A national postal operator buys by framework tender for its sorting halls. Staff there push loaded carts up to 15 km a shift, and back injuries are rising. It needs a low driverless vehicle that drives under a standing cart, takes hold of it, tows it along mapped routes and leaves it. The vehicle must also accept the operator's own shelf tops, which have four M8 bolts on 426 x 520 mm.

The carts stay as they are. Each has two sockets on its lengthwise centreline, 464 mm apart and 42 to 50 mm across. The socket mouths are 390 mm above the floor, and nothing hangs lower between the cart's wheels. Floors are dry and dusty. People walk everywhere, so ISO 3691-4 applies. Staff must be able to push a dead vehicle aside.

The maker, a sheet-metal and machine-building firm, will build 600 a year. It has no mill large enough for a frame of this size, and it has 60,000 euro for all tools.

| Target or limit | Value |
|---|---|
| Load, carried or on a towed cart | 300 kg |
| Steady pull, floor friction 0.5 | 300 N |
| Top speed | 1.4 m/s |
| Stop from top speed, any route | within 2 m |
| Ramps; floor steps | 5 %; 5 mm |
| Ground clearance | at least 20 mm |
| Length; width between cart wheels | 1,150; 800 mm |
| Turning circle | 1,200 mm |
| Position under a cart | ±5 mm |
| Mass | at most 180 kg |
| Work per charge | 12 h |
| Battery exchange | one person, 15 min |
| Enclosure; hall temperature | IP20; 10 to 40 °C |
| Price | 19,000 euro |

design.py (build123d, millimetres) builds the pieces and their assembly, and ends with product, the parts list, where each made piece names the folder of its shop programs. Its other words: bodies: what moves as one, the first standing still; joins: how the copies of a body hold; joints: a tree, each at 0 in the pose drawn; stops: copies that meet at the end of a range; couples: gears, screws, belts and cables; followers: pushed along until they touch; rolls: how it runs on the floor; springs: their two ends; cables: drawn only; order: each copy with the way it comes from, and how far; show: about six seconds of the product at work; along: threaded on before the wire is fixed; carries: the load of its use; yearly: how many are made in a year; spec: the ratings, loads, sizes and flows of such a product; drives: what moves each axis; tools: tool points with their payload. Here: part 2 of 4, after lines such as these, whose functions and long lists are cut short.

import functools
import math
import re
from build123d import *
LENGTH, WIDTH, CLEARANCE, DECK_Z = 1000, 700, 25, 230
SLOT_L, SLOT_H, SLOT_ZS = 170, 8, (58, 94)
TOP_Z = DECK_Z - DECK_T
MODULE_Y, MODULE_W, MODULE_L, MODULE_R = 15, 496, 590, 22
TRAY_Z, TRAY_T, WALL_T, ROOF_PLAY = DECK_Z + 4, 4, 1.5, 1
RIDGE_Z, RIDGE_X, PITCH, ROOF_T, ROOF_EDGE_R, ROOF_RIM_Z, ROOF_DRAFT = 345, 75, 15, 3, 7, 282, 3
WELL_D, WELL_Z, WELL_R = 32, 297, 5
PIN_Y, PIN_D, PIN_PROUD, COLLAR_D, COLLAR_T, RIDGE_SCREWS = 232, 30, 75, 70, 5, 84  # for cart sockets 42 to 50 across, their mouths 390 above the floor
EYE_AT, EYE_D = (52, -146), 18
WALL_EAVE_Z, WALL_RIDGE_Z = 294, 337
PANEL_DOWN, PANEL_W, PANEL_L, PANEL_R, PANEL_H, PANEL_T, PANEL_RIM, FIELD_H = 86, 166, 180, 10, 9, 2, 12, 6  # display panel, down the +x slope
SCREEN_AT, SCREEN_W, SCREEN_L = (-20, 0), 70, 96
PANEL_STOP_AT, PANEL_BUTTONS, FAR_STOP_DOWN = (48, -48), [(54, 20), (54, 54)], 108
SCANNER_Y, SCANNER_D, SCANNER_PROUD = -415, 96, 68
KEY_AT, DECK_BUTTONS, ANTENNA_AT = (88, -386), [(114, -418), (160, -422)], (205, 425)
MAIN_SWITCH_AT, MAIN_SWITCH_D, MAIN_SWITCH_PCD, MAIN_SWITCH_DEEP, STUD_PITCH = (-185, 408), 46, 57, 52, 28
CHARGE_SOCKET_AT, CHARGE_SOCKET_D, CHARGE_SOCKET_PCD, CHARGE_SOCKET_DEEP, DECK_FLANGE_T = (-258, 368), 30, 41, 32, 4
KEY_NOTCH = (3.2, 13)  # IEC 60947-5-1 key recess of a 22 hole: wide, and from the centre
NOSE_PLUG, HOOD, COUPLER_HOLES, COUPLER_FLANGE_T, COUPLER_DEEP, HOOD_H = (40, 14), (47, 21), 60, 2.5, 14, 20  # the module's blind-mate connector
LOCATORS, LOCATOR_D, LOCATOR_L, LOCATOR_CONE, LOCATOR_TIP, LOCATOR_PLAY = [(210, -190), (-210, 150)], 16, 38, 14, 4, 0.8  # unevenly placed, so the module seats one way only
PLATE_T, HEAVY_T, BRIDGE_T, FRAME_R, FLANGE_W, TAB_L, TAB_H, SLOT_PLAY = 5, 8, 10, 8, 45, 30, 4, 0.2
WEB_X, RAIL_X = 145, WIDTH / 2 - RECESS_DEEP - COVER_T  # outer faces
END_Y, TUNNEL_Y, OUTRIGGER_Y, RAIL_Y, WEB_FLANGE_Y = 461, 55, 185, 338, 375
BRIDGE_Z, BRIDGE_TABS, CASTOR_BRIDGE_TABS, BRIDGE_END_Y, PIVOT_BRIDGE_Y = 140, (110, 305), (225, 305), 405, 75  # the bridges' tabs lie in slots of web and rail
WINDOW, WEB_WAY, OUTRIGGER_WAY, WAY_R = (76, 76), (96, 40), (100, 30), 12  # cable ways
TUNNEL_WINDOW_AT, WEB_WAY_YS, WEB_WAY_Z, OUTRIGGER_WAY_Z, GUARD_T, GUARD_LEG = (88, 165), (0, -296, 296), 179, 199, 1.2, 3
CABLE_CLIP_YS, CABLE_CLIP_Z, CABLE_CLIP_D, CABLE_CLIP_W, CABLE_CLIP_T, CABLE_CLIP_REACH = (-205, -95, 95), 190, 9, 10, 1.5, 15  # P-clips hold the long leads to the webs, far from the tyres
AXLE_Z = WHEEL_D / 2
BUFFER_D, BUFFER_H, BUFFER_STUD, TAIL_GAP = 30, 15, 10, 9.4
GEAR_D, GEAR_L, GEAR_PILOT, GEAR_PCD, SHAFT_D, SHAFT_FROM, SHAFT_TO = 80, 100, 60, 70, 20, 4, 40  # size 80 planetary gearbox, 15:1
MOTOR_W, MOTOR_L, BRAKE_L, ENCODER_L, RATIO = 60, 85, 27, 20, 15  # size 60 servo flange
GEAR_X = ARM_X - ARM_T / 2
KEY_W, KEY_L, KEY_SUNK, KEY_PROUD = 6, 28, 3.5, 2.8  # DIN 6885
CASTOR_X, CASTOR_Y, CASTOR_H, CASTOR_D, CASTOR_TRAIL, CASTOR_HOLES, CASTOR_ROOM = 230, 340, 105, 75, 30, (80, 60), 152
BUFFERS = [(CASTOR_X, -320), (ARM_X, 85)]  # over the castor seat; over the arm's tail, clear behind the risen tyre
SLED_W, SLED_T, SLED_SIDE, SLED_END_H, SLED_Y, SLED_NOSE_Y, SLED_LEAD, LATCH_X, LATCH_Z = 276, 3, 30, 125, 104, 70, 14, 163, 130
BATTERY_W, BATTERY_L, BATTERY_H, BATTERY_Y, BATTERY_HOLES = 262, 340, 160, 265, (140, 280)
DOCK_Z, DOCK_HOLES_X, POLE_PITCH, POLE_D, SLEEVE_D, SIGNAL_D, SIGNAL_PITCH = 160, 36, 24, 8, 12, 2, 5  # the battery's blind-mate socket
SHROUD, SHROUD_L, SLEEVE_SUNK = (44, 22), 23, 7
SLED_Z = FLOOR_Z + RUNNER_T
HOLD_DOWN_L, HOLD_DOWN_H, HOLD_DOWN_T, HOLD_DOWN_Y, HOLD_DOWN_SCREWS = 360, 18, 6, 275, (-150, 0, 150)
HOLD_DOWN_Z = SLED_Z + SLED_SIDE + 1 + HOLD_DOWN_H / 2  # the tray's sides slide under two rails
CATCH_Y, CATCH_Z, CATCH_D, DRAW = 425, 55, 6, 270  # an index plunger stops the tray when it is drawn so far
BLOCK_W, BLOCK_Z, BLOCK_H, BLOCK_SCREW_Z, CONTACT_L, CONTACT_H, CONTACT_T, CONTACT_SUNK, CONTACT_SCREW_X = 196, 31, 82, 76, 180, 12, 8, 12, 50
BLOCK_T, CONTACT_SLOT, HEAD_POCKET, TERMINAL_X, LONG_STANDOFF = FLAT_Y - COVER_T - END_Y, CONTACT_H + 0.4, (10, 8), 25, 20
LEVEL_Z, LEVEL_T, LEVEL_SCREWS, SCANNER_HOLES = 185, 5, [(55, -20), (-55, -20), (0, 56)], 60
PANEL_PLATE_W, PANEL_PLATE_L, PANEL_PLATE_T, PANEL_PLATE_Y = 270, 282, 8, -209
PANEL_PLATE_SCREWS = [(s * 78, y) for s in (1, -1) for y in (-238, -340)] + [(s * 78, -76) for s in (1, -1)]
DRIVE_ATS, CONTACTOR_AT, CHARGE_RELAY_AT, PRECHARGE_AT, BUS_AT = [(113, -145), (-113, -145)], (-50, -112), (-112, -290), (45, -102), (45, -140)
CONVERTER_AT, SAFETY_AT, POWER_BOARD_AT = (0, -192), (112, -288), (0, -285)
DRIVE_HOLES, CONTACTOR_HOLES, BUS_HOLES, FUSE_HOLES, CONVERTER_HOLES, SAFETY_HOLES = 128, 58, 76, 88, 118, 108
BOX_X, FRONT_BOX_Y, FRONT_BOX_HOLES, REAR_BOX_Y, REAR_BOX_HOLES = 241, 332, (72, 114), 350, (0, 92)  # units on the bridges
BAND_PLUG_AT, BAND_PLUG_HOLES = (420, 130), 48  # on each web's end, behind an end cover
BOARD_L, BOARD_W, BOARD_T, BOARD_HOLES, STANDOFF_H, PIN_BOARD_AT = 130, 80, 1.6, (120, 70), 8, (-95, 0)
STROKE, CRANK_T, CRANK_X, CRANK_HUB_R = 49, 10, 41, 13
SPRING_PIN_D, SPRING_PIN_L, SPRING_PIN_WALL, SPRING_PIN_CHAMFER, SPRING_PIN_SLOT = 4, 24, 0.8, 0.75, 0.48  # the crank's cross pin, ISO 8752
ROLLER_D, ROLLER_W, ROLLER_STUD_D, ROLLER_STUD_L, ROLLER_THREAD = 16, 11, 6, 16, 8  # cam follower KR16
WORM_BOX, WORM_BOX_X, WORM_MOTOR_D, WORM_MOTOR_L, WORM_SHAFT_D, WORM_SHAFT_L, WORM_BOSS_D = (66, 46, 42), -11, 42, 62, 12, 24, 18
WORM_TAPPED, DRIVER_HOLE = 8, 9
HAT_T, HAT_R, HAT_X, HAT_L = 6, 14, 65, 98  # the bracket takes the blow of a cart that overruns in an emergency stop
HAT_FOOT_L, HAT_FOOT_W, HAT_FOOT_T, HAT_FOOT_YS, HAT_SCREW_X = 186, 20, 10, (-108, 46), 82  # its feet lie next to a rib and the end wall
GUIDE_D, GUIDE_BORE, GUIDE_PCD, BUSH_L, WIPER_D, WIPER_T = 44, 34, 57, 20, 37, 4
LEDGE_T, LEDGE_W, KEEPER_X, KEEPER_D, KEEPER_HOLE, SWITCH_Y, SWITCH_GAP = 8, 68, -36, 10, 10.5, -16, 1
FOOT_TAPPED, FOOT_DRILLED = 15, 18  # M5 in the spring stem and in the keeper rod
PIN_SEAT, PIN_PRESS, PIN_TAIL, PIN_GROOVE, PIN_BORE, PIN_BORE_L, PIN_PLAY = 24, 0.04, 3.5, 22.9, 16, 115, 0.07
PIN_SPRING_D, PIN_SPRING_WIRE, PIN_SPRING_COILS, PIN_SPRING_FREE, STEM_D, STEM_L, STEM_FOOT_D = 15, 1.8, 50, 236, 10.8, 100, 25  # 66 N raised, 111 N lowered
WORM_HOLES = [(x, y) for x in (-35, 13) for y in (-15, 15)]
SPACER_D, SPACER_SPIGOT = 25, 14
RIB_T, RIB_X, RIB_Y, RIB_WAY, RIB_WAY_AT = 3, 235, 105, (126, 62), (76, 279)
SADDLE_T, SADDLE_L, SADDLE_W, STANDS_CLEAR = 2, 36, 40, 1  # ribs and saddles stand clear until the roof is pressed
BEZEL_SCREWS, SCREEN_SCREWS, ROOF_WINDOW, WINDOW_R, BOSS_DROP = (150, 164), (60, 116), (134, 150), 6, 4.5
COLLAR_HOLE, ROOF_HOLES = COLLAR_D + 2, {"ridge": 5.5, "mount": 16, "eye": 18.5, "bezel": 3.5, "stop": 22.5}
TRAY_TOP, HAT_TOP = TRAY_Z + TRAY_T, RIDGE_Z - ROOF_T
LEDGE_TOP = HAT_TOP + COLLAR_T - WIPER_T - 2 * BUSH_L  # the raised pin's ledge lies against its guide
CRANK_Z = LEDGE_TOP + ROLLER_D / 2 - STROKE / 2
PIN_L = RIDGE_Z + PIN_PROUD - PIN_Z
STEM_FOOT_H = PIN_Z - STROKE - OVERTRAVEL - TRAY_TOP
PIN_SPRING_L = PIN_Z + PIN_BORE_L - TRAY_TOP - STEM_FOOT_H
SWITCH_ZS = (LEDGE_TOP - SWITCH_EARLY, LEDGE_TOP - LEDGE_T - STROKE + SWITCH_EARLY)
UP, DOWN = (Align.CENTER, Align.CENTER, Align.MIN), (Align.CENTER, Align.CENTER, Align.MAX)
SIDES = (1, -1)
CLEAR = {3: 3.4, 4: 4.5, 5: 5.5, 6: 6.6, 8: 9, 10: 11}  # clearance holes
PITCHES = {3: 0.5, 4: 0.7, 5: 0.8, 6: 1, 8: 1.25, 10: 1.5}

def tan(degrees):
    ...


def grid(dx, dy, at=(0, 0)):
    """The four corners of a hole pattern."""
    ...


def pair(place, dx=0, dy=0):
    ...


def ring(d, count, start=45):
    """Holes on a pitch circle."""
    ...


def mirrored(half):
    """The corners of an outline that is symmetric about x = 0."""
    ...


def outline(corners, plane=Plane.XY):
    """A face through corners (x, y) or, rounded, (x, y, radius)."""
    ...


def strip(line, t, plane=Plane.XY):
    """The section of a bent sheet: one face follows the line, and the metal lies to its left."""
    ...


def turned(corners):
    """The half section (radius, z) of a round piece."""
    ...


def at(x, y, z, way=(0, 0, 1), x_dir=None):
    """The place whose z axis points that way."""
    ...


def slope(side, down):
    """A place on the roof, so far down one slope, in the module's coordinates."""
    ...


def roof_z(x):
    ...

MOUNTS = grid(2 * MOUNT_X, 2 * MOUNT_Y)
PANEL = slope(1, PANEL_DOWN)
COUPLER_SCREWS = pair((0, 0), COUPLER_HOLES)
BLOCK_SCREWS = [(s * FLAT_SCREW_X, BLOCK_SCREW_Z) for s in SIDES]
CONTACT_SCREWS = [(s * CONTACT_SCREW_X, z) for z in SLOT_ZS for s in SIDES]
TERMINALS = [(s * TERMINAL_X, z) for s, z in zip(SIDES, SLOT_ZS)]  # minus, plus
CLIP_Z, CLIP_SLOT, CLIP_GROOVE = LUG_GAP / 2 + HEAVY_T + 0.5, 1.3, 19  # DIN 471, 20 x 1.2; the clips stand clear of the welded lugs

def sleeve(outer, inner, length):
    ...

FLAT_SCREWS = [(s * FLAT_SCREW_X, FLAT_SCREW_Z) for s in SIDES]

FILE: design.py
def make_charge_block():
    """Insulator behind the nose's slots; z points to the nose, y is the height above the floor."""
    with BuildPart() as block:
        with Locations((0, BLOCK_Z + BLOCK_H / 2)):
            Box(BLOCK_W, BLOCK_H, BLOCK_T, align=UP)
        with Locations(*[(0, z, BLOCK_T) for z in SLOT_ZS]):
            Box(BLOCK_W, CONTACT_SLOT, CONTACT_SUNK, align=DOWN, mode=Mode.SUBTRACT)
        with Locations(*CONTACT_SCREWS):
            Hole(CLEAR[5] / 2)
        with Locations(*TERMINALS):
            Hole(HEAD_POCKET[0] / 2)
        with Locations(*FLAT_SCREWS):
            Hole(5 / 2)
        with Locations(*[(x, y, BLOCK_T) for x, y in BLOCK_SCREWS]):
            CounterBoreHole(CLEAR[5] / 2, HEAD_POCKET[0] / 2, HEAD_POCKET[1])
    return block.part


def make_charge_contact():
    with BuildPart() as contact:
        Box(CONTACT_L, CONTACT_H, CONTACT_T, align=UP)
        with Locations(*pair((0, 0), 2 * CONTACT_SCREW_X), (TERMINAL_X, 0)):
            Hole(5 / 2)
    return contact.part


def make_scanner_plate():
    with BuildPart() as plate:
        with BuildSketch():
            add(outline(mirrored([(66, -40, 8), (66, 0, 8), (40, 40, 8), (14, 66, 8)])))
            with Locations(*LEVEL_SCREWS):
                Circle(CLEAR[5] / 2, mode=Mode.SUBTRACT)
            with GridLocations(SCANNER_HOLES, SCANNER_HOLES, 2, 2):
                Circle(CLEAR[4] / 2, mode=Mode.SUBTRACT)
        extrude(amount=LEVEL_T)
    return plate.part


UNIT_SCREWS = [*pair(DRIVE_ATS[0], dy=DRIVE_HOLES), *pair(DRIVE_ATS[1], dy=DRIVE_HOLES), *pair(CONTACTOR_AT, CONTACTOR_HOLES), *pair(CHARGE_RELAY_AT, dy=CONTACTOR_HOLES),
               *pair(PRECHARGE_AT, BUS_HOLES), *pair(BUS_AT, BUS_HOLES), *pair(CONVERTER_AT, CONVERTER_HOLES), *pair(SAFETY_AT, dy=SAFETY_HOLES)]


def make_electrical_plate():
    """Spreads the drives' heat into the floor. Drawn where it lies."""
    with BuildPart() as plate:
        with BuildSketch():
            with Locations((0, PANEL_PLATE_Y)):
                RectangleRounded(PANEL_PLATE_W, PANEL_PLATE_L, 10)
            for places, d in ((PANEL_PLATE_SCREWS, CLEAR[4]), (UNIT_SCREWS, 4), (grid(*BOARD_HOLES, POWER_BOARD_AT), 3)):
                with Locations(*places):
                    Circle(d / 2, mode=Mode.SUBTRACT)
        extrude(amount=PANEL_PLATE_T)
    return plate.part


def bare_board():
    with BuildPart() as board:
        with BuildSketch():
            Rectangle(BOARD_L, BOARD_W)
            with GridLocations(*BOARD_HOLES, 2, 2):
                Circle(3.2 / 2, mode=Mode.SUBTRACT)
        extrude(amount=BOARD_T)
    return board.part


def make_power_board():
    return bare_board()


def make_pin_board():
    return bare_board()


# ================================================================ Towing module

HAT_FEET = [p for s in SIDES for y in HAT_FOOT_YS for p in pair((0, s * (PIN_Y + y)), 2 * HAT_SCREW_X)]
STEM_SCREWS = [(s * x, s * PIN_Y) for s in (-1, 1) for x in (0, KEEPER_X)]
PIN_BOARD_HOLES = grid(*BOARD_HOLES[::-1], PIN_BOARD_AT)


def make_module_tray():
    with BuildPart() as tray:
        with BuildSketch():
            RectangleRounded(MODULE_W - 2 * WALL_T - 0.1, MODULE_L - 2 * WALL_T - 0.1, MODULE_R - WALL_T)
            for places, d in ((MOUNTS, SPACER_SPIGOT + 0.3), (HAT_FEET, CLEAR[6]), (STEM_SCREWS, CLEAR[5]), (PIN_BOARD_HOLES, 3), (COUPLER_SCREWS, 4),
                              (LOCATORS, LOCATOR_D + LOCATOR_PLAY)):
                with Locations(*places):
                    Circle(d / 2, mode=Mode.SUBTRACT)
            RectangleRounded(HOOD[0] + 1, HOOD[1] + 1, 4, mode=Mode.SUBTRACT)
        extrude(amount=TRAY_T)
    return tray.part


def make_module_wall():
    """The rear half, with its gable; it stands on z = 0."""
    x, y, eave, ridge = MODULE_W / 2, MODULE_L / 2, WALL_EAVE_Z - TRAY_Z, WALL_RIDGE_Z - TRAY_Z
    with BuildPart() as wall:
        extrude(strip([(x, 0.05), (x, y, MODULE_R), (-x, y, MODULE_R), (-x, 0.05)], WALL_T), amount=eave, dir=(0, 0, 1))
        extrude(outline(mirrored([(x - MODULE_R - 1, eave), (RIDGE_X, ridge, 20)]), Plane.XZ.offset(-y)), amount=WALL_T, dir=(0, -1, 0))
    return wall.part


def make_module_rib():
    """Stiffens the tray against the towing force, and backs the roof under a hand; y is the height above the floor"""
    under, wall, step = ROOF_T + STANDS_CLEAR, MODULE_W / 2 - WALL_T - 0.05, ROOF_RIM_Z - 8  # its ends reach the walls below the roof's rim
    with BuildPart() as rib:
        with BuildSketch():
            add(outline(mirrored([(wall, TRAY_TOP), (wall, step), (RIB_X, step, 5), (RIB_X, round(roof_z(RIB_X) - under, 1), 5), (RIDGE_X, RIDGE_Z - under, 20)])))
            with Locations(*mirrored([RIB_WAY_AT])):
                RectangleRounded(*RIB_WAY, WAY_R, mode=Mode.SUBTRACT)
        extrude(amount=RIB_T / 2, both=True)
    return rib.part


def make_stop_saddle():
    """Clamped under a stop button's nut; its legs lead a blow past the plastic into the tray. x runs down the slope"""
    above_tray = (slope(-1, FAR_STOP_DOWN) * Pos(0, 0, -ROOF_T)).position.Z - TRAY_TOP - STANDS_CLEAR
    leg, w = round(above_tray / math.cos(math.radians(PITCH)), 1), SADDLE_W / 2
    with BuildPart() as saddle:
        extrude(strip([(w, -2 * leg), (w, 0, 2 * SADDLE_T), (-w, 0, 2 * SADDLE_T), (-w, -2 * leg)], SADDLE_T, Plane.YZ), amount=SADDLE_L / 2, both=True)
        split(bisect_by=Plane(Pos(0, 0, -leg) * Rot(0, -PITCH, 0)))
        Hole(ROOF_HOLES["stop"] / 2)
    return saddle.part


SPACER_L = WELL_Z - ROOF_T - TRAY_TOP


def make_spacer():
    """The lower spigot centres the module in its post; the upper one takes the bolt's force past the roof's plastic"""
    r, s, b, foot, top = SPACER_D / 2, SPACER_SPIGOT / 2, CLEAR[8] / 2, -TRAY_T - 3, SPACER_L + ROOF_T
    with BuildPart() as spacer:
        revolve(turned([(b, foot), (s - 1, foot), (s, foot + 1), (s, 0), (r, 0), (r, SPACER_L), (s, SPACER_L), (s, top - 0.5), (s - 0.5, top), (b, top)]))
    return spacer.part


def make_pin_bracket():
    """A channel about the pin's axis, on z = 0. Its legs spread to two welded feet, and the gear motor sits on the +x one"""
    h, r = HAT_TOP - TRAY_TOP, HAT_R + HAT_T
    (heel, instep), (ball, toe) = ((y - HAT_FOOT_W / 2, y + HAT_FOOT_W / 2) for y in HAT_FOOT_YS)
    sole = [(heel, HAT_FOOT_T), (instep, HAT_FOOT_T), (instep, 0), (ball, 0), (ball, HAT_FOOT_T), (toe, HAT_FOOT_T)]
    shoulders = [(toe, 2 * HAT_FOOT_T, 10), (HAT_L / 2, 4 * HAT_FOOT_T, 10), (HAT_L / 2, h + 1), (-HAT_L / 2, h + 1), (-HAT_L / 2, h - r - HAT_T, 10), (heel, 2 * HAT_FOOT_T, 10)]
    with BuildPart() as hat:
        extrude(strip([(HAT_X, 0), (HAT_X, h, r), (-HAT_X, h, r), (-HAT_X, 0)], HAT_T, Plane.XZ), amount=-heel, both=True)
        extrude(outline([*sole, *shoulders], Plane.YZ), amount=2 * HAT_X, both=True, mode=Mode.INTERSECT)
        for places, d in (([(0, 0)], GUIDE_D + 0.3), (ring(GUIDE_PCD, 4) + grid(RIDGE_SCREWS, RIDGE_SCREWS), 4), ([(KEEPER_X, 0)], KEEPER_HOLE)):
            with Locations(*places):
                Hole(d / 2)
        with Locations(at(HAT_X - HAT_T, 0, CRANK_Z - TRAY_TOP, (-1, 0, 0))):
            Hole(WORM_BOSS_D / 2 + 0.25, HAT_T)
            with Locations(*WORM_HOLES):
                CounterSinkHole(CLEAR[4] / 2, 4.5, HAT_T, 90)
        with Locations(at(-HAT_X, 0, CRANK_Z - TRAY_TOP, (-1, 0, 0))):
            with Locations(*WORM_HOLES):  # the driver reaches the motor's screws through these
                Hole(DRIVER_HOLE / 2, HAT_T)
        with Locations(*[at(-HAT_X, SWITCH_Y, z - TRAY_TOP, (-1, 0, 0)) for z in SWITCH_ZS]):
            Hole(8 / 2, HAT_T)
    return hat.part


def make_bracket_foot():
    """A bar welded into the notches of both legs, and screwed to the tray from below"""
    with BuildPart() as foot:
        with BuildSketch():
            RectangleRounded(HAT_FOOT_L, HAT_FOOT_W, 5)
            with GridLocations(2 * HAT_SCREW_X, 0, 2, 1):
                Circle(6 / 2, mode=Mode.SUBTRACT)
        extrude(amount=HAT_FOOT_T)
    return foot.part


GUIDE_L = HAT_TOP - LEDGE_TOP


def make_pin_guide():
    """Its flange is the collar at the pin's foot; z = 0 under the flange."""
    r, b, c, w = GUIDE_D / 2, GUIDE_BORE / 2, COLLAR_D / 2, WIPER_D / 2
    with BuildPart() as guide:
        revolve(turned([(b, -GUIDE_L), (r - 0.5, -GUIDE_L), (r, 0.5 - GUIDE_L), (r, 0), (c, 0), (c, COLLAR_T - 0.8), (c - 0.8, COLLAR_T), (w + 0.3, COLLAR_T), (w, COLLAR_T - 0.3), (w, COLLAR_T - WIPER_T), (b + 0.5, COLLAR_T - WIPER_T), (b, COLLAR_T - WIPER_T - 0.5)]))
        with Locations(*[(x, y, COLLAR_T) for x, y in ring(GUIDE_PCD, 4)]):
            CounterSinkHole(CLEAR[4] / 2, 4.5, COLLAR_T, 90)
    return guide.part


PIN_RELIEF_D, PIN_RELIEF_W, PIN_TAIL_D = 23.4, 1.1, 23.8


def make_pin():
    """Hollow for its spring. The ledge is pressed onto its foot, up to the shoulder, and a circlip backs it."""
    r, seat, relief, groove, tail, b = (d / 2 for d in (PIN_D - PIN_PLAY, PIN_SEAT + PIN_PRESS, PIN_RELIEF_D, PIN_GROOVE, PIN_TAIL_D, PIN_BORE))
    shoulder, clip = PIN_TAIL + LEDGE_T, PIN_TAIL - CLIP_SLOT
    foot = [(b, 0), (tail - 0.5, 0), (tail, 0.5), (tail, clip), (groove, clip), (groove, PIN_TAIL), (seat, PIN_TAIL), (seat, shoulder - PIN_RELIEF_W), (relief, shoulder - PIN_RELIEF_W), (relief, shoulder)]
    with BuildPart() as pin:
        revolve(turned([*foot, (r - 0.5, shoulder), (r, shoulder + 0.5), (r, PIN_L - 3), (r - 3, PIN_L), (0, PIN_L), (0, PIN_BORE_L), (b, PIN_BORE_L)]))
    return pin.part


SWITCH_X = HAT_T - HAT_X + 1  # the end switches' faces


def make_ledge():
    """The crank's roller bears on its +x edge; its -x edge is the switches' flag, forked round the keeper rod"""
    back, front = SWITCH_X + SWITCH_GAP, CRANK_X - 1.5
    with BuildPart() as ledge:
        with BuildSketch():
            add(outline([(back, -LEDGE_W / 2, 3), (front, -LEDGE_W / 2, 3), (front, LEDGE_W / 2, 3), (back, LEDGE_W / 2, 3)]))
            Circle(PIN_SEAT / 2, mode=Mode.SUBTRACT)
            with Locations((back, 0)):
                SlotCenterToCenter(2 * (KEEPER_X + 1.5 - back), KEEPER_D + 0.4, mode=Mode.SUBTRACT)
        extrude(amount=LEDGE_T)
    return ledge.part


def make_crank():
    """The roller is at +y. A cross pin through hub and shaft takes the torque and holds it along the shaft"""
    with BuildPart() as crank:
        with BuildSketch():
            add(outline(mirrored([(CRANK_HUB_R, -CRANK_HUB_R, 7), (CRANK_HUB_R, 6, 20), (7, STROKE / 2 + 9, 6)])))
            Circle(WORM_SHAFT_D / 2 + 0.01, mode=Mode.SUBTRACT)
            with Locations((0, STROKE / 2)):
                Circle(ROLLER_STUD_D / 2 + 0.01, mode=Mode.SUBTRACT)
        extrude(amount=CRANK_T)
        with Locations(at(0, 0, CRANK_T / 2, (1, 0, 0))):
            Hole(SPRING_PIN_D / 2)
    return crank.part


def make_pin_spring():
    return sleeve(PIN_SPRING_D, PIN_SPRING_D - 2 * PIN_SPRING_WIRE, PIN_SPRING_L)


FOOT_HOLE = [(0, FOOT_DRILLED + 0.8), (2.1, FOOT_DRILLED), (2.1, FOOT_TAPPED), (2.5, FOOT_TAPPED), (2.5, 0)]
KEEPER_L = HAT_TOP - TRAY_TOP - 0.5


def make_keeper_rod():
    """Keeps the ledge from turning. It is screwed to the tray, and the bracket holds its top"""
    r = KEEPER_D / 2
    with BuildPart() as rod:
        revolve(turned([(r, 0), (r, KEEPER_L - 1), (r - 1, KEEPER_L), (0, KEEPER_L), *FOOT_HOLE]))
    return rod.part


def make_locating_pin():
    """Stands on the deck. Its cone catches a module that is 6 off, and has it in line 8 before the connector's halves meet"""
    r = LOCATOR_D / 2
    with BuildPart() as pin:
        revolve(turned([(r, 0), (r, LOCATOR_L - LOCATOR_CONE), (LOCATOR_TIP / 2, LOCATOR_L), (0, LOCATOR_L), *FOOT_HOLE]))
    return pin.part


def make_spring_stem():
    """Guides the pin's spring; its foot is the pin's lower stop. M5 from below"""
    r, top = STEM_D / 2, STEM_FOOT_H + STEM_L
    with BuildPart() as stem:
        revolve(turned([(STEM_FOOT_D / 2, 0), (STEM_FOOT_D / 2, STEM_FOOT_H), (r, STEM_FOOT_H), (r, top - 1), (r - 1, top), (0, top), *FOOT_HOLE]))
    return stem.part


def panel_body(inset):
    """The display panel as a solid, so far under its skin: a rim round a sunk field."""
    with BuildPart() as body:
        with BuildSketch():
            RectangleRounded(PANEL_W - 2 * inset, PANEL_L - 2 * inset, PANEL_R - inset)
        extrude(amount=PANEL_H - inset, taper=3)
        fillet(body.edges().group_by(Axis.Z)[-1], 2.5 - inset)
        with BuildSketch(Plane.XY.offset(FIELD_H - inset)):
            step = PANEL_RIM + PANEL_H - FIELD_H - inset * tan(22.5)
            RectangleRounded(PANEL_W - 2 * step, PANEL_L - 2 * step, 4)
        extrude(amount=PANEL_H - FIELD_H + 1, taper=-45, mode=Mode.SUBTRACT)
    return body.part


SCREEN_BOSSES = grid(*SCREEN_SCREWS, SCREEN_AT)
PANEL_HOLES = [(PANEL_STOP_AT, 22.3), *[(p, 19.2) for p in PANEL_BUTTONS]]


def make_bezel():
    with BuildPart() as bezel:
        add(panel_body(0))
        add(panel_body(PANEL_T), mode=Mode.SUBTRACT)
        for places, foot, top in ((grid(*BEZEL_SCREWS), 0, PANEL_H - PANEL_T), (SCREEN_BOSSES, -BOSS_DROP, FIELD_H - PANEL_T)):  # screw bosses
            with Locations(*[(x, y, foot) for x, y in places]):
                Cone(2.8, 2.95, top - foot + 0.3, align=UP)
                Cylinder(1.15, top - foot, align=UP, mode=Mode.SUBTRACT)
        with BuildSketch(Plane.XY.offset(FIELD_H - PANEL_T)):
            with Locations(SCREEN_AT):
                RectangleRounded(SCREEN_W, SCREEN_L, 2)
            for place, d in PANEL_HOLES:
                with Locations(place):
                    Circle(d / 2)
        extrude(amount=PANEL_T, mode=Mode.SUBTRACT)
    return bezel.part


# ================================================================ Bought parts

def hexagon(across, plane=Plane.XY, rotation=0):
    with BuildSketch(plane) as sketch:
        RegularPolygon(across / 2, 6, major_radius=False, rotation=rotation)
    return sketch.sketch


@functools.cache
def screw(standard, d, length):
    """ISO4762 cap, ISO7380 button, ISO10642 countersunk or TAPPING pan head screw."""
    r = d / 2
    if standard == "ISO4762":
        head, key = {3: 5.5, 4: 7, 5: 8.5, 6: 10, 8: 13}[d] / 2, {3: 2.5, 4: 3, 5: 4, 6: 5, 8: 6}[d]
        top = [(r, 0), (head, 0), (head, 0.9 * d), (head - 0.1 * d, d), (0, d)]
    elif standard == "ISO10642":
        key, top = {4: 2.5, 5: 3}[d], [(r, -0.62 * d), (1.12 * d, 0), (0, 0)]
    elif standard == "TAPPING":
        key, top = 1.5, [(r, 0), (2.75, 0), (2.75, 1.4), (1.8, 2.4), (0, 2.4)]
    else:
        head, key = {4: 7.6, 5: 9.5, 6: 10.5, 8: 14}[d] / 2, {4: 2.5, 5: 3, 6: 4, 8: 5}[d]
        top = [(r, 0), (head, 0), (head, 0.08 * d), (0.7 * head, 0.55 * d, 0.4 * d), (0, 0.55 * d)]
    tip = [(0.2 * r, -length), (r, 0.8 * d - length)] if standard == "TAPPING" else [(0.8 * r, -length), (r, 0.2 * r - length)]
    with BuildPart() as part:
        revolve(turned([(0, -length), *tip, *top]))
        extrude(hexagon(key, Plane.XY.offset(top[-1][1])), amount=-0.4 * d, mode=Mode.SUBTRACT)
    return part.part


@functools.cache
def nut(d, across, high):
    with BuildPart() as part:
        extrude(hexagon(across), amount=high)
        Hole(d / 2)
    return part.part


def make_levelling_screw():
    """ISO4017 M5 x 30, threaded up to its head."""
    with BuildPart() as bolt:
        extrude(hexagon(8), amount=3.5)
        revolve(turned([(0, -30), (2, -30), (2.5, -29.5), (2.5, 0), (0, 0)]))
    return bolt.part


@functools.cache
def standoff(d, across, length, stud, deep):
    r, neck, relief = d / 2, d / 2 - 0.65 * PITCHES[d], 1.5 * PITCHES[d]
    with BuildPart() as part:
        extrude(hexagon(across, rotation=30), amount=length)
        revolve(turned([(0, 0), (neck, 0), (neck, -relief), (r, -relief), (r, 0.4 - stud), (r - 0.4, -stud), (0, -stud)]))
        with Locations((0, 0, length)):
            Hole(d / 2, deep)
    return part.part


def make_pivot_bush():
    with BuildPart() as bush:
        revolve(turned([(10, -15), (11.3, -15), (11.5, -14.4), (11.5, 0), (15, 0), (15, 1.5), (10, 1.5, 1.3)]))
    return bush.part


CLIP_T = 1.2


def circlip(groove):
    r = groove / 2
    with BuildPart() as clip:
        with BuildSketch():
            with Locations((0, 0.5)):
                Circle(r + 2.1)
            with Locations((0, -r)):
                RectangleRounded(11.6, 7, 1.5)
            Circle(r, mode=Mode.SUBTRACT)
            Rectangle(3.6, groove, align=(Align.CENTER, Align.MAX), mode=Mode.SUBTRACT)
            with Locations(*pair((0, -r - 1.4), 7.6)):
                Circle(1, mode=Mode.SUBTRACT)
        extrude(amount=CLIP_T)
    return clip.part


def guard(way, sheet):
    """A U-shaped strip as it lies round the edge of a cable way; its ends meet at +y."""
    steps = [(GUARD_LEG, sheet / 2 + GUARD_T, Mode.ADD), (2 * GUARD_LEG, sheet / 2, Mode.SUBTRACT), (0, sheet / 2, Mode.ADD), (-GUARD_T, sheet, Mode.SUBTRACT)]
    with BuildPart() as edging:
        for grow, half, mode in steps:
            with BuildSketch():
                RectangleRounded(way[0] + 2 * grow, way[1] + 2 * grow, WAY_R + grow)
            extrude(amount=half, both=True, mode=mode)
        Box(2, way[1], 2 * sheet, align=(Align.CENTER, Align.MIN, Align.CENTER), mode=Mode.SUBTRACT)
    return edging.part


def make_cable_clip():
    """A P-clip about its screw; the leads run along x, above it."""
    r = CABLE_CLIP_D / 2 + CABLE_CLIP_T
    with BuildPart() as clip:
        with BuildSketch(Plane.YZ):
            with Locations((CABLE_CLIP_REACH, r)):
                Circle(r)
            with Locations((-CABLE_CLIP_W / 2, 0)):
                Rectangle(CABLE_CLIP_REACH + CABLE_CLIP_W / 2, FOOT_T, align=Align.MIN)
            with Locations((CABLE_CLIP_REACH, r)):
                Circle(CABLE_CLIP_D / 2, mode=Mode.SUBTRACT)
        extrude(amount=CABLE_CLIP_W / 2, both=True)
        Hole(CLEAR[4] / 2)
    return clip.part


def make_key():
    with BuildPart() as key:
        with BuildSketch():
            SlotOverall(KEY_L, KEY_W)
        extrude(amount=KEY_W)
    return key.part


def make_buffer_stud():
    with BuildPart() as stud:
        Cylinder(BUFFER_D / 2, 2, align=DOWN)
        Cylinder(8 / 2, BUFFER_STUD, align=UP)
    return stud.part

def make_buffer():
    with BuildPart() as buffer:
        revolve(turned([(0, -BUFFER_H), (BUFFER_D / 2, -BUFFER_H, 4), (BUFFER_D / 2, -2), (0, -2)]))
    return buffer.part


# ---- Drive unit. z runs out along the wheel's shaft from the gearbox's face, y is up.
MOTOR_Z = -GEAR_L
BRAKE_Z = MOTOR_Z - MOTOR_L
ENCODER_Z = BRAKE_Z - BRAKE_L
KEY_Z = (SHAFT_FROM + SHAFT_TO) / 2
MOTOR_PLUGS = {"power": BRAKE_Z + 25, "brake": ENCODER_Z + BRAKE_L / 2, "encoder": ENCODER_Z - ENCODER_L / 2}
PLUG_TOP = MOTOR_W / 2 + 12
# The wheel overhangs the gearbox, so its shaft runs in two taper roller bearings 32005, back to back
BEARING_BORE, BEARING_D, BEARING_T, CUP_W, CUP_GAP, CUP_SEAT_D = 25, 47, 15, 11.5, 3, 40
SHAFT_COLLAR_D, SEAL_W, SEAL_Z, BEARING_ROOM = 30, 7, -4, 1  # the seal runs on the collar that backs the outer bearing
FRONT_CUP_Z = SEAL_Z - BEARING_ROOM - BEARING_T
REAR_CUP_Z = FRONT_CUP_Z - CUP_GAP
CARRIER_Z = REAR_CUP_Z - BEARING_T - BEARING_ROOM
PLANET_Z, PLANET_END_Z = CARRIER_Z - 5, -72


def make_gearbox_case():
    r, seat, shoulder = GEAR_D / 2, BEARING_D / 2, CUP_SEAT_D / 2
    with BuildPart() as case:
        revolve(turned([(seat, 3), (GEAR_PILOT / 2 - 0.5, 3), (GEAR_PILOT / 2 - 0.02, 2.5), (GEAR_PILOT / 2 - 0.02, 0), (r - 1, 0), (r, -1), (r, -30), (r - 0.5, -30.5), (r, -31), (r, -76), (r - 8, -84), (27, -84), (27, MOTOR_Z), (25, MOTOR_Z),
                        (25, -78), (32.5, -74), (32.5, CARRIER_Z + BEARING_ROOM), (seat, CARRIER_Z + BEARING_ROOM), (seat, REAR_CUP_Z), (shoulder, REAR_CUP_Z), (shoulder, FRONT_CUP_Z), (seat, FRONT_CUP_Z)]))
        with BuildSketch(Plane.XY.offset(MOTOR_Z)):  # adapter for the motor's flange
            RectangleRounded(MOTOR_W, MOTOR_W, 6)
            Circle(25, mode=Mode.SUBTRACT)
        extrude(amount=16)
        with Locations(*ring(GEAR_PCD, 4)):
            Hole(6 / 2, 12)
    return case.part


def make_output_bearing():
    """The outer ring's back is z = 0. Rings, rollers and cage are drawn as one"""
    b, r, cage, cone = BEARING_BORE / 2, BEARING_D / 2, 21, 17.5
    with BuildPart() as bearing:
        revolve(turned([(b, 0), (r, 0), (r, CUP_W), (cage, CUP_W), (cage, BEARING_T - 2), (cone, BEARING_T - 2), (cone, BEARING_T), (b, BEARING_T)]))
    return bearing.part


def make_gearbox_output():
    """Planet carriers with their planets, and the keyed wheel shaft. Collar and carrier preload the bearings between them."""
    r, journal, collar = SHAFT_D / 2 - 0.01, BEARING_BORE / 2 - 0.05, SHAFT_COLLAR_D / 2 - 0.05
    rear, front = REAR_CUP_Z - BEARING_T - 0.05, FRONT_CUP_Z + BEARING_T + 0.05
    with BuildPart() as output:
        revolve(turned([(0, PLANET_Z), (30, PLANET_Z), (30, CARRIER_Z), (collar, CARRIER_Z), (collar, rear), (journal, rear), (journal, front), (collar, front), (collar, SHAFT_FROM),
                        (r, SHAFT_FROM), (r, SHAFT_TO - 1), (r - 1, SHAFT_TO), (3, SHAFT_TO), (3, SHAFT_TO - 18), (0, SHAFT_TO - 18)]))
        with Locations(*[(x, y, PLANET_Z) for x, y in ring(39, 3, 90)]):
            Cylinder(12.5, PLANET_Z - PLANET_END_Z, align=DOWN)
        with Locations((0, 0, PLANET_Z - 15)):
            Cylinder(30, 4, align=DOWN)
            Cylinder(6.5, 4, align=DOWN, mode=Mode.SUBTRACT)
        with BuildSketch(Plane((0, SHAFT_D / 2 - KEY_SUNK, KEY_Z), x_dir=(0, 0, 1), z_dir=(0, 1, 0))):
            SlotOverall(KEY_L, KEY_W)
        extrude(amount=KEY_W, mode=Mode.SUBTRACT)
    return output.part


def motor_block(top, length, plug):
    """A length of the motor's square body, with its socket on top."""
    with BuildPart() as block:
        with BuildSketch(Plane.XY.offset(top)):
            RectangleRounded(MOTOR_W, MOTOR_W, 9)
        extrude(amount=-length)
        with Locations(at(0, MOTOR_W / 2, MOTOR_PLUGS[plug], (0, 1, 0))):
            Cylinder(8, PLUG_TOP - MOTOR_W / 2, align=UP)
    return block.part


def make_motor_housing():
    with BuildPart() as housing:
        add(motor_block(MOTOR_Z, MOTOR_L, "power"))
        revolve(turned([(0, MOTOR_Z), (16, MOTOR_Z), (16, MOTOR_Z - 12), (27, MOTOR_Z - 12), (27, BRAKE_Z + 9), (13, BRAKE_Z + 9), (13, BRAKE_Z), (0, BRAKE_Z)]), mode=Mode.SUBTRACT)
    return housing.part


def make_motor_stator():
    with BuildPart() as stator:
        a, b = MOTOR_Z - 14, BRAKE_Z + 11
        revolve(turned([(17, a, 2), (25, a, 2), (25, a - 8), (27, a - 8), (27, b + 8), (25, b + 8), (25, b, 2), (17, b, 2), (17, b + 8), (15.5, b + 8), (15.5, a - 8), (17, a - 8)]))
    return stator.part


def make_motor_rotor():
    """From the sun gear through clamp hub, magnets and brake disc to the encoder's disc."""
    steps = [(6, PLANET_Z - 2), (6, -76), (16, -79), (16, -97), (7.45, -97), (7.45, MOTOR_Z - 22), (15, MOTOR_Z - 22), (15, BRAKE_Z + 19), (4.95, BRAKE_Z + 19), (4.95, BRAKE_Z - 4), (23, BRAKE_Z - 4), (23, BRAKE_Z - 7),
             (4.95, BRAKE_Z - 7), (4.95, ENCODER_Z - 7), (17, ENCODER_Z - 7), (17, ENCODER_Z - 8)]
    with BuildPart() as rotor:
        revolve(turned([(0, steps[0][1]), *steps, (0, steps[-1][1])]))
    return rotor.part


def make_motor_brake():
    with BuildPart() as brake:
        add(motor_block(BRAKE_Z, BRAKE_L, "brake"))
        revolve(turned([(0, BRAKE_Z), (24, BRAKE_Z), (24, BRAKE_Z - 7.3), (6, BRAKE_Z - 7.3), (6, ENCODER_Z), (0, ENCODER_Z)]), mode=Mode.SUBTRACT)
    return brake.part


def make_motor_encoder():
    with BuildPart() as encoder:
        add(motor_block(ENCODER_Z, ENCODER_L, "encoder"))
        revolve(turned([(0, ENCODER_Z), (26, ENCODER_Z), (26, ENCODER_Z - 9), (0, ENCODER_Z - 9)]), mode=Mode.SUBTRACT)
    return encoder.part


# ---- Twin-wheel castor. Its plate's top is z = 0; it trails to +y.
CASTOR_PLATE_T, CASTOR_AXLE_Z, CASTOR_WHEEL_W, CASTOR_LEG = 5, CASTOR_D / 2 - CASTOR_H, 22, 12


def make_castor_plate():
    with BuildPart() as plate:
        with BuildSketch():
            RectangleRounded(100, 85, 10)
            with GridLocations(*CASTOR_HOLES, 2, 2):
                Circle(CLEAR[8] / 2, mode=Mode.SUBTRACT)
        extrude(amount=-CASTOR_PLATE_T)
        revolve(turned([(0, -4), (34, -4), (34, -12), (10, -12), (10, -19.1), (14, -19.1), (14, -22), (0, -22)]))  # upper race and king pin
    return plate.part


def make_castor_fork():
    with BuildPart() as fork:
        revolve(turned([(10.1, -12.1), (34, -12.1), (34, -20), (28, -26), (0, -26), (0, -22.2), (14.2, -22.2), (14.2, -19), (10.1, -19)]))
        extrude(outline([(-22, -25), (26, -25), (CASTOR_TRAIL + 15, CASTOR_AXLE_Z - 14, 12), (CASTOR_TRAIL - 14, CASTOR_AXLE_Z - 14, 12)], Plane.YZ), amount=CASTOR_LEG / 2, both=True)
        for s in SIDES:
            with Locations(at(0, CASTOR_TRAIL, CASTOR_AXLE_Z, (s, 0, 0))):
                Cylinder(6, 24.4, align=UP)
                with Locations((0, 0, 24.4)):
                    Cylinder(9, 3, align=UP)
    return fork.part


def make_castor_wheel():
    r, a = CASTOR_D / 2, CASTOR_LEG / 2 + 0.2
    with BuildPart() as wheel:
        revolve(turned([(6.05, a), (14, a), (16, a + 1), (r, a + 1, 3), (r, a + CASTOR_WHEEL_W, 3), (r - 8, a + CASTOR_WHEEL_W), (r - 11, a + 18), (6.05, a + 18)]))
    return wheel.part


# ---- Electrical units. Each stands on z = 0; its terminals are (x, y) on its top, or (x, y, z) on its +x face.
FOOT_T, SOCKET_H = 2, 8
UNITS = {  # foot, body, screw holes, terminals
    "drive": ((40, 140), (40, 114, 88), pair((0, 0), dy=DRIVE_HOLES), {"plus": (0, -47), "minus": (0, -33), "can in": (-9, -17), "can out": (9, -17), "enable": (0, -1), "encoder": (0, 24), "speed": (0, 11.5), "motor": (0, 44)}),
    "contactor": ((72, 44), (42, 42, 55), pair((0, 0), CONTACTOR_HOLES), {"in": (11, 6), "out": (-11, 6), "coil": (-7, -10), "mirror": (7, -10)}),
    "fuse": ((44, 100), (44, 74, 44), pair((0, 0), dy=FUSE_HOLES), {"battery": (-12, 24), "switch": (-12, 0), "charge": (-12, -24), "in": (12, 24), "out": (12, 0), "tap": (12, -24)}),
    "precharge": ((90, 30), (60, 30, 24), pair((0, 0), BUS_HOLES), {"out": (20, 0), "in": (0, 0), "coil": (-20, 0)}),
    "bus": ((90, 22), (64, 22, 14), pair((0, 0), BUS_HOLES), {name: (13 * k - 26, 0) for k, name in enumerate(("converter", "dock", "drives", "socket", "battery"))}),
    "converter": ((130, 60), (104, 60, 28), pair((0, 0), CONVERTER_HOLES), {"plus": (42, 16), "minus": (28, 16), "out": (-40, -16)}),
    "safety": ((46, 120), (46, 94, 98), pair((0, 0), dy=SAFETY_HOLES),
               {name: (22 * (k // 6) - 11, 40 - 16 * (k % 6)) for k, name in enumerate(("stops", "coil", "feedback", "enable", "supply", "scanner", "left speed", "right speed", None, "mode", "fields")) if name}),
    "controller": ((150, 128), (150, 98, 46), grid(*FRONT_BOX_HOLES),
                   {name: (75, 42 - 16 * (k % 4), 37 - 18 * (k // 4)) for k, name in enumerate(("wifi", "speaker", "safety", "scanner", "battery", "can", "board"))}),
    "speaker": ((92, 128), (84, 96, 44), grid(*FRONT_BOX_HOLES), {"in": (42, -20, 29)}),
    "plug": ((20, 60), (20, 30, 8), pair((0, 0), dy=BAND_PLUG_HOLES), {"in": (0, 7), "out": (0, -7)}),
    "wifi": ((90, 106), (90, 76, 28), pair((0, 0), dy=REAR_BOX_HOLES[1]), {"lan": (20, -24), "aerial": (-20, 24)}),
}


def socket_place(kind, which):
    x, y, *z = UNITS[kind][3][which]
    return at(x, y, *z, (1, 0, 0)) if z else Pos(x, y, FOOT_T + UNITS[kind][1][2])


def unit(kind, fins=0):
    foot, (w, l, h), holes, terminals = UNITS[kind]
    with BuildPart() as case:
        with BuildSketch():
            RectangleRounded(*foot, 3)
            with Locations(*holes):
                Circle(CLEAR[4] / 2, mode=Mode.SUBTRACT)
        extrude(amount=FOOT_T)
        with BuildSketch(Plane.XY.offset(FOOT_T)):
            RectangleRounded(w, l, 18 if kind == "contactor" else 3)
        extrude(amount=h)
        with Locations(*[socket_place(kind, which) for which in terminals]):
            Box(11, 11, SOCKET_H, align=UP)
        if fins:
            with Locations(*[(s * w / 2, 0, FOOT_T + 6) for s in SIDES[kind == "controller":]]):
                with GridLocations(0, l / (fins + 1), 1, fins):
                    Box(8, l / (fins + 1) / 2, h, align=UP, mode=Mode.SUBTRACT)
        if kind == "fuse":  # the three plug-in fuses
            with Locations(*[at(-w / 2, y, h - 14, (-1, 0, 0)) for y in (-24, 0, 24)]):
                Box(9, 29, 12, align=UP)
        if kind == "speaker":
            with Locations((8, -10, FOOT_T + h)):
                Cone(12, 30, 8, align=DOWN, mode=Mode.SUBTRACT)
    return case.part


PLUG_POLES = pair((0, 0), 2.5)


def make_plug_contact():
    """One pole of a band plug, from socket to socket."""
    top = FOOT_T + UNITS["plug"][1][2] + SOCKET_H
    with BuildPart() as contact:
        extrude(outline(mirrored([(8, FOOT_T + 2), (8, top), (6, top), (6, FOOT_T + 4)]), Plane.YZ), amount=0.4, both=True)
    return contact.part


def make_band_plug():
    with BuildPart() as plug:
        add(unit("plug"))
        with Locations(*PLUG_POLES):
            add(make_plug_contact(), mode=Mode.SUBTRACT)
    return plug.part


DOCK_L = BATTERY_Y - BATTERY_L / 2 - TUNNEL_Y - PLATE_T


POLES = pair((0, 0), POLE_PITCH)
SIGNALS = [(0, SIGNAL_PITCH * (k - 1.5)) for k in range(4)]  # CAN high and low, and the pilot loop that switches the pack on
BATTERY_FACE = at(0, -BATTERY_L / 2, DOCK_Z - SLED_Z - SLED_T, (0, -1, 0))
PIN_REACH = DOCK_L - 3


def make_battery():
    """Steel case with four M6 in its sole, a carrying handle over its middle and two contact sleeves at its front."""
    with BuildPart() as battery:
        Box(BATTERY_W, BATTERY_L, BATTERY_H, align=UP)
        fillet(battery.edges().filter_by(Axis.Y), 4)
        with GridLocations(*BATTERY_HOLES, 2, 2):
            Cylinder(6 / 2, 10, align=UP, mode=Mode.SUBTRACT)
        with Locations(*[BATTERY_FACE * Pos(*p) for p in POLES]):
            Cylinder(SLEEVE_D / 2, SHROUD_L - SLEEVE_SUNK, align=UP)
            Cylinder(POLE_D / 2, SHROUD_L - SLEEVE_SUNK, align=UP, mode=Mode.SUBTRACT)
        with Locations((0, 0, BATTERY_H)):  # the lid over the management board, and room for the fingers
            Box(BATTERY_W - 40, BATTERY_L - 40, 1.5, align=DOWN, mode=Mode.SUBTRACT)
            Box(110, 70, 16, align=DOWN, mode=Mode.SUBTRACT)
        bow = mirrored([(66, BATTERY_H - 2), (66, BATTERY_H + 18, 14)])
        extrude(strip(bow, 7, Plane.XZ), amount=10, both=True)
    return battery.part


def make_battery_shroud():
    """The live sleeves lie deep in it, out of a finger's reach."""
    with BuildPart() as shroud:
        Box(*SHROUD, SHROUD_L, align=UP)
        chamfer(shroud.edges().group_by(Axis.Z)[-1], 1)
        with Locations(*POLES):
            Cylinder(SLEEVE_D / 2, SHROUD_L - SLEEVE_SUNK, align=UP, mode=Mode.SUBTRACT)
            Hole(POLE_D / 2 + 0.3)
        with Locations(*SIGNALS):
            Hole(SIGNAL_D / 2)
    return shroud.part


def make_battery_socket():
    """The robot's half: a hood round the pins, whose funnel catches a shroud that is 3 off."""
    w, h = SHROUD
    with BuildPart() as socket:
        Box(2 * DOCK_HOLES_X + 14, 30, 4, align=UP)
        Box(w + 12, h + 12, DOCK_L - 1, align=UP)
        Box(50, 22, 12, align=DOWN)
        with Locations((0, 0, DOCK_L - SHROUD_L - 2)):
            Box(w + 1, h + 1, SHROUD_L + 2, align=UP, mode=Mode.SUBTRACT)
        chamfer(socket.faces().sort_by(Axis.Z)[-1].inner_wires()[0].edges(), 3)
        for places, d in ((pair((0, 0), 2 * DOCK_HOLES_X), CLEAR[4]), (POLES, POLE_D), (SIGNALS, SIGNAL_D)):
            with Locations(*places):
                Hole(d / 2)
    return socket.part


def socket_pin(d, reach):
    """Its cable is crimped on at z = -12."""
    with BuildPart() as contact:
        revolve(turned([(0, -12), (d / 2, -12), (d / 2, reach - d / 4), (d / 4, reach), (0, reach)]))
    return contact.part


def make_socket_contact():
    return socket_pin(POLE_D, PIN_REACH)


def make_signal_contact():
    """Shorter than the poles: it makes last and breaks first."""
    return socket_pin(SIGNAL_D, PIN_REACH - 8)


def make_catch_body():
    """Index plunger, M12 x 1.5; z = 0 at the end from which its pin stands out."""
    with BuildPart() as body:
        Cylinder(12 / 2, 20, align=UP)
        extrude(hexagon(14, Plane.XY.offset(20)), amount=6)
        Hole(CATCH_D / 2 + 0.02)
    return body.part


def make_catch_pin():
    r = CATCH_D / 2
    with BuildPart() as pin:
        revolve(turned([(0, -6), (r - 0.5, -6), (r, -5.5), (r, 26), (7, 26), (7, 36, 2), (12.5, 38, 1), (12.5, 45, 3), (0, 45)]))
    return pin.part


SCANNER_DECK = DECK_Z - LEVEL_Z - LEVEL_T  # the deck's top, above the scanner's sole
SCANNER_SOCKETS = {"data": at(-47, 10, 16, (-1, 0, 0)), "safety": at(20, 47, 16, (0, 1, 0)), "fields": at(-20, 47, 16, (0, 1, 0))}


def make_scanner_base():
    with BuildPart() as base:
        with BuildSketch():
            RectangleRounded(74, 74, 8)
        extrude(amount=SCANNER_DECK - 10)
        revolve(turned([(0, SCANNER_DECK - 10), (SCANNER_D / 2, SCANNER_DECK - 10), (SCANNER_D / 2, SCANNER_DECK + 12, 4), (0, SCANNER_DECK + 12)]))
        with GridLocations(SCANNER_HOLES, SCANNER_HOLES, 2, 2):
            Cylinder(4 / 2, 8, align=UP, mode=Mode.SUBTRACT)
        with Locations(*SCANNER_SOCKETS.values()):  # M12
            Cylinder(7, 10, align=DOWN)
        with Locations((0, 41.5, SCANNER_DECK + 11)):  # the post behind the window, in the blind quarter
            Box(30, 4, 33, align=(Align.CENTER, Align.MIN, Align.MIN))
    return base.part


def make_scanner_lamp():
    """The status ring at the window's foot."""
    with BuildPart() as lamp:
        revolve(turned([(40, 0), (41.4, 0), (41, 3), (40 - 6 * 3 / 32, 3)]))
    return lamp.part


def make_scanner_window():
    """The scan plane lies 28 above the deck."""
    with BuildPart() as window:
        with Locations((0, 0, SCANNER_DECK + 12)):
            Cone(40, 34, 32, align=UP)
    return window.part


def make_scanner_cap():
    with BuildPart() as cap:
        with BuildSketch(Plane.XY.offset(SCANNER_DECK + 44)):
            RectangleRounded(74, 78, 18)
        extrude(amount=SCANNER_PROUD - 44, taper=8)
        fillet(cap.edges().group_by(Axis.Z)[-1], 12)
    return cap.part


# ---- Panel parts: the head seats on z = 0, the threaded barrel points down
def panel_part(head, barrel, deep):
    with BuildPart() as part:
        revolve(turned([(0, -deep), (barrel / 2, -deep), (barrel / 2, 0), *head]))
    return part.part


def make_stop_body():
    return panel_part([(14.75, 0), (14.75, 11, 1.2), (9.2, 11), (9.2, 5), (0, 5)], 22, 13)


def make_stop_head():
    with BuildPart() as head:
        revolve(turned([(0, 10), (9.15, 10), (9.15, 20), (20, 20, 1.5), (20, 39, 9.5), (0, 39)]))
    return head.part


def make_stop_nut():
    with BuildPart() as ring_nut:
        with Locations((0, 0, -PANEL_T)):
            Cylinder(29 / 2, 6, align=DOWN)
            with PolarLocations(29 / 2, 12):
                Cylinder(1.45, 6, align=DOWN, mode=Mode.SUBTRACT)
            Hole(22 / 2)
    return ring_nut.part


def make_contact_block():
    with BuildPart() as block:
        with Locations((0, 0, -13)):
            Box(29.5, 29.5, 6, align=DOWN)
            with GridLocations(10, 0, 2, 1):
                Box(9.7, 38, 34, align=DOWN)
    return block.part


def make_push_button():
    with BuildPart() as button:
        add(panel_part([(11, 0), (11, 1), (10, 2), (7.6, 2), (7.6, 1), (7.25, 1), (7.25, 2.3), (0, 2.3)], 19, 30))
        with Locations((0, 0, -30)):
            with GridLocations(4.75, 0, 3, 1):
                Box(0.5, 2.8, 7, align=DOWN)
    return button.part


def make_key_switch():
    with BuildPart() as switch:
        add(panel_part([(14.5, 0), (14.5, 10, 1.5), (9, 10), (9, 16, 1), (0, 16)], 22, 13))
        with Locations((0, 0, 16)):
            Box(2, 9, 6, align=DOWN, mode=Mode.SUBTRACT)
        Box(KEY_NOTCH[0] - 0.2, KEY_NOTCH[1] - 0.2, 2.5, align=(Align.CENTER, Align.MIN, Align.MAX))  # the lug that keeps it from turning
    return switch.part


def flanged(head, d, deep, pcd):
    """A panel part that four screws hold by its flange."""
    r = pcd / 2 + 5.5
    with BuildPart() as part:
        add(panel_part([(r, 0), (r, DECK_FLANGE_T, 1), *head], d, deep))
        with Locations(*ring(pcd, 4)):
            Hole(CLEAR[4] / 2)
    return part.part


def make_main_switch():
    with BuildPart() as switch:
        add(flanged([(22, DECK_FLANGE_T), (21, 12, 2), (0, 12)], MAIN_SWITCH_D, MAIN_SWITCH_DEEP - 16, MAIN_SWITCH_PCD))
        with Locations((0, 0, 12)):
            Box(9, 38, 10, align=UP)
        with Locations(*[(x, y, -MAIN_SWITCH_DEEP) for x, y in pair((0, 0), STUD_PITCH)]):  # M8 studs for the cable lugs
            Cylinder(8 / 2, 16, align=UP)
    return switch.part


def make_charge_socket():
    return flanged([(15, DECK_FLANGE_T), (15, 12, 2), (0, 12)], CHARGE_SOCKET_D, CHARGE_SOCKET_DEEP, CHARGE_SOCKET_PCD)


def coupler_half(body, low, high, flange_z):
    with BuildPart() as half:
        with BuildSketch(Plane.XY.offset(flange_z)):
            RectangleRounded(COUPLER_HOLES + 12, 24, 5)
            with Locations(*COUPLER_SCREWS):
                Circle(CLEAR[4] / 2, mode=Mode.SUBTRACT)
        extrude(amount=COUPLER_FLANGE_T)
        with BuildSketch(Plane.XY.offset(low)):
            RectangleRounded(*body, 3.5)
        extrude(amount=high - low)
    return half.part


def make_module_socket():
    """The live, touch-proof half; z = 0 under the deck. Its contacts aren't drawn"""
    with BuildPart() as socket:
        add(coupler_half(NOSE_PLUG, -COUPLER_DEEP, HOOD_H, -COUPLER_FLANGE_T))
        chamfer(socket.edges().group_by(Axis.Z)[-1], 2)
    return socket.part


def make_module_plug():
    """z = 0 on the module's tray."""
    with BuildPart() as plug:
        add(coupler_half(HOOD, -TRAY_T, HOOD_H, 0))
        with BuildSketch(Plane.XY.offset(-TRAY_T)):
            RectangleRounded(NOSE_PLUG[0] + 0.6, NOSE_PLUG[1] + 0.6, 3.5)
        extrude(amount=TOP_Z + HOOD_H + 1 - TRAY_Z, mode=Mode.SUBTRACT)
        chamfer(plug.faces().sort_by(Axis.Z)[0].inner_wires()[0].edges(), 1.5)
    return plug.part


def make_antenna():
    return panel_part([(24, 0), (23, 13, 5), (0, 13)], 12, 16)


def make_cart_sensor():
    return panel_part([(10.5, 0), (10.5, 1.5, 0.5), (0, 1.5)], EYE_D, 45)


def make_display():
    """z = 0 on its ears, which lie against the bezel's bosses."""
    with BuildPart() as display:
        with BuildSketch():
            RectangleRounded(SCREEN_SCREWS[0] + 18, SCREEN_SCREWS[1] + 8, 3)
            with GridLocations(*SCREEN_SCREWS, 2, 2):
                Circle(3.2 / 2, mode=Mode.SUBTRACT)
        extrude(amount=-1.6)
        Box(SCREEN_W + 6, SCREEN_L + 8, BOSS_DROP + FIELD_H - PANEL_T - 0.3, align=UP)
        with Locations((0, SCREEN_SCREWS[1] / 2, -1.6)):  # socket
            Box(16, 8, 6, align=DOWN)
    return display.part


def make_screen():
    with BuildPart() as screen:
        with BuildSketch(Plane.XY.offset(BOSS_DROP + FIELD_H - PANEL_T - 0.3)):
            RectangleRounded(SCREEN_W - 1, SCREEN_L - 1, 2)
        extrude(amount=1.8)
    return screen.part


# ---- Pin drive. The worm gear motor's face is z = 0, its shaft points to +z and its motor to -x.
WORM_BACK, WORM_MIDDLE = WORM_BOX_X - WORM_BOX[0] / 2, -WORM_BOX[2] / 2


def make_worm_gearbox():
    with BuildPart() as gearbox:
        with Locations((WORM_BOX_X, 0, 0)):
            Box(*WORM_BOX, align=DOWN)
        fillet(gearbox.edges().filter_by(Axis.Z), 2)
        Cylinder(WORM_BOSS_D / 2, 1, align=UP)
        Hole(WORM_SHAFT_D / 2 + 0.05)
        with Locations(*WORM_HOLES):
            Hole(4 / 2, WORM_TAPPED)
    return gearbox.part


def make_worm_motor():
    with BuildPart() as motor:
        with Locations(at(WORM_BACK, 0, WORM_MIDDLE, (-1, 0, 0))):
            Cylinder(WORM_MOTOR_D / 2 - 0.2, WORM_MOTOR_L, align=UP)
            Cylinder(7, WORM_MOTOR_L + 2.4, align=UP)
    return motor.part


WORM_TAGS = [(WORM_BACK - WORM_MOTOR_L - 4, s * 14, WORM_MIDDLE) for s in SIDES]


def make_worm_tags():
    with BuildPart() as tags:
        with Locations(*WORM_TAGS):
            Box(8, 0.5, 2.8)
            Cylinder(0.6, 3, rotation=(90, 0, 0), mode=Mode.SUBTRACT)
    return tags.part


def make_worm_shaft():
    r, back = WORM_SHAFT_D / 2, -WORM_BOX[2]
    with BuildPart() as shaft:
        revolve(turned([(0, back), (r, back), (r, WORM_SHAFT_L - 0.5), (r - 0.5, WORM_SHAFT_L), (0, WORM_SHAFT_L)]))
        with Locations(at(0, 0, HAT_X - CRANK_X - CRANK_T / 2, (1, 0, 0))):
            Hole(SPRING_PIN_D / 2)
    return shaft.part


def make_cross_pin():
    """As fitted; its slot faces -y, and is set in the line of the load."""
    with BuildPart() as pin:
        with Locations((0, 0, -SPRING_PIN_L / 2)):
            Cylinder(SPRING_PIN_D / 2, SPRING_PIN_L)
            chamfer(pin.edges().filter_by(GeomType.CIRCLE), SPRING_PIN_CHAMFER, 0.5 * SPRING_PIN_WALL)
            Cylinder(SPRING_PIN_D / 2 - SPRING_PIN_WALL, SPRING_PIN_L, mode=Mode.SUBTRACT)
        with Locations((0, -SPRING_PIN_D / 2, -SPRING_PIN_L / 2)):
            Box(SPRING_PIN_SLOT, SPRING_PIN_D, SPRING_PIN_L, mode=Mode.SUBTRACT)
    return pin.part


def make_roller_stud():
    r, top = ROLLER_STUD_D / 2, ROLLER_W + 1.2
    with BuildPart() as stud:
        revolve(turned([(0, -ROLLER_STUD_L), (r - 0.5, -ROLLER_STUD_L), (r, 0.5 - ROLLER_STUD_L), (r, 0), (6.25, 0), (6.25, 0.5), (4, 0.5), (4, top - 0.5), (6.25, top - 0.5), (6.25, top), (0, top)]))
        extrude(hexagon(4, Plane.XY.offset(top)), amount=-3, mode=Mode.SUBTRACT)
    return stud.part


def make_end_switch():
    """Its sensing face is z = 0."""
    with BuildPart() as switch:
        Cylinder(8 / 2, 35, align=UP)
    return switch.part


# ================================================================ Places

OUT = [(s, 0, 0) for s in SIDES]  # left, right
ENDS = [Rot(0, 0, 180), Rot(0, 0, 0)]  # nose, tail
MODULE = Pos(0, MODULE_Y, 0)
PIN_UNITS = [MODULE * end * Pos(0, PIN_Y, 0) for end in ENDS]
DRIVE_UNITS = [at(s * GEAR_X, 0, AXLE_Z, (s, 0, 0), (0, s, 0)) for s in SIDES]
WORMS = [unit_place * at(HAT_X, 0, CRANK_Z, (-1, 0, 0)) for unit_place in PIN_UNITS]
CRANKS = [unit_place * at(CRANK_X, 0, CRANK_Z, (1, 0, 0)) for unit_place in PIN_UNITS]
ROLLERS = [crank * at(0, STROKE / 2, 0, (0, 0, -1)) for crank in CRANKS]
BUFFER_PLACES = [Pos(s * x, y, BRIDGE_Z) for s in SIDES for x, y in BUFFERS]
DOCK = at(0, TUNNEL_Y + PLATE_T, DOCK_Z, (0, 1, 0))
BATTERY = Pos(0, BATTERY_Y, SLED_Z + SLED_T)
HOLD_DOWNS = [at(s * (WEB_X - PLATE_T), HOLD_DOWN_Y, HOLD_DOWN_Z, (-s, 0, 0), (0, -s, 0)) for s in SIDES]
CATCH = at(WEB_X - PLATE_T, CATCH_Y, CATCH_Z, (1, 0, 0))
FIELD = MODULE * PANEL * Pos(0, 0, FIELD_H)
STOPS = [FIELD * Pos(*PANEL_STOP_AT), MODULE * slope(-1, FAR_STOP_DOWN) * Rot(0, 0, 180)]
SADDLES = [stop * Pos(0, 0, -t) for stop, t in zip(STOPS, (PANEL_T, ROOF_T))]
CONTACTS = [at(0, CONTACT_SUNK - END_Y - BLOCK_T, z, (0, -1, 0), (s, 0, 0)) for s, z in zip(SIDES, SLOT_ZS)]
DOCK_TERMINALS = [contact * at(TERMINAL_X, 0, 0, (0, 0, -1)) for contact in CONTACTS]
BAND_PLUGS = [end * at(WEB_X, *BAND_PLUG_AT, (1, 0, 0)) for end in ENDS]
CABLE_CLIPS = [at(s * WEB_X, y, CABLE_CLIP_Z, (s, 0, 0), (0, s, 0)) for s in SIDES for y in CABLE_CLIP_YS]
BUTTONS = [*[Pos(x, y, DECK_Z) for x, y in DECK_BUTTONS], *[FIELD * Pos(*p) for p in PANEL_BUTTONS]]
DISPLAY = MODULE * PANEL * Pos(*SCREEN_AT, -BOSS_DROP)
SCANNER = Pos(0, SCANNER_Y, LEVEL_Z + LEVEL_T)
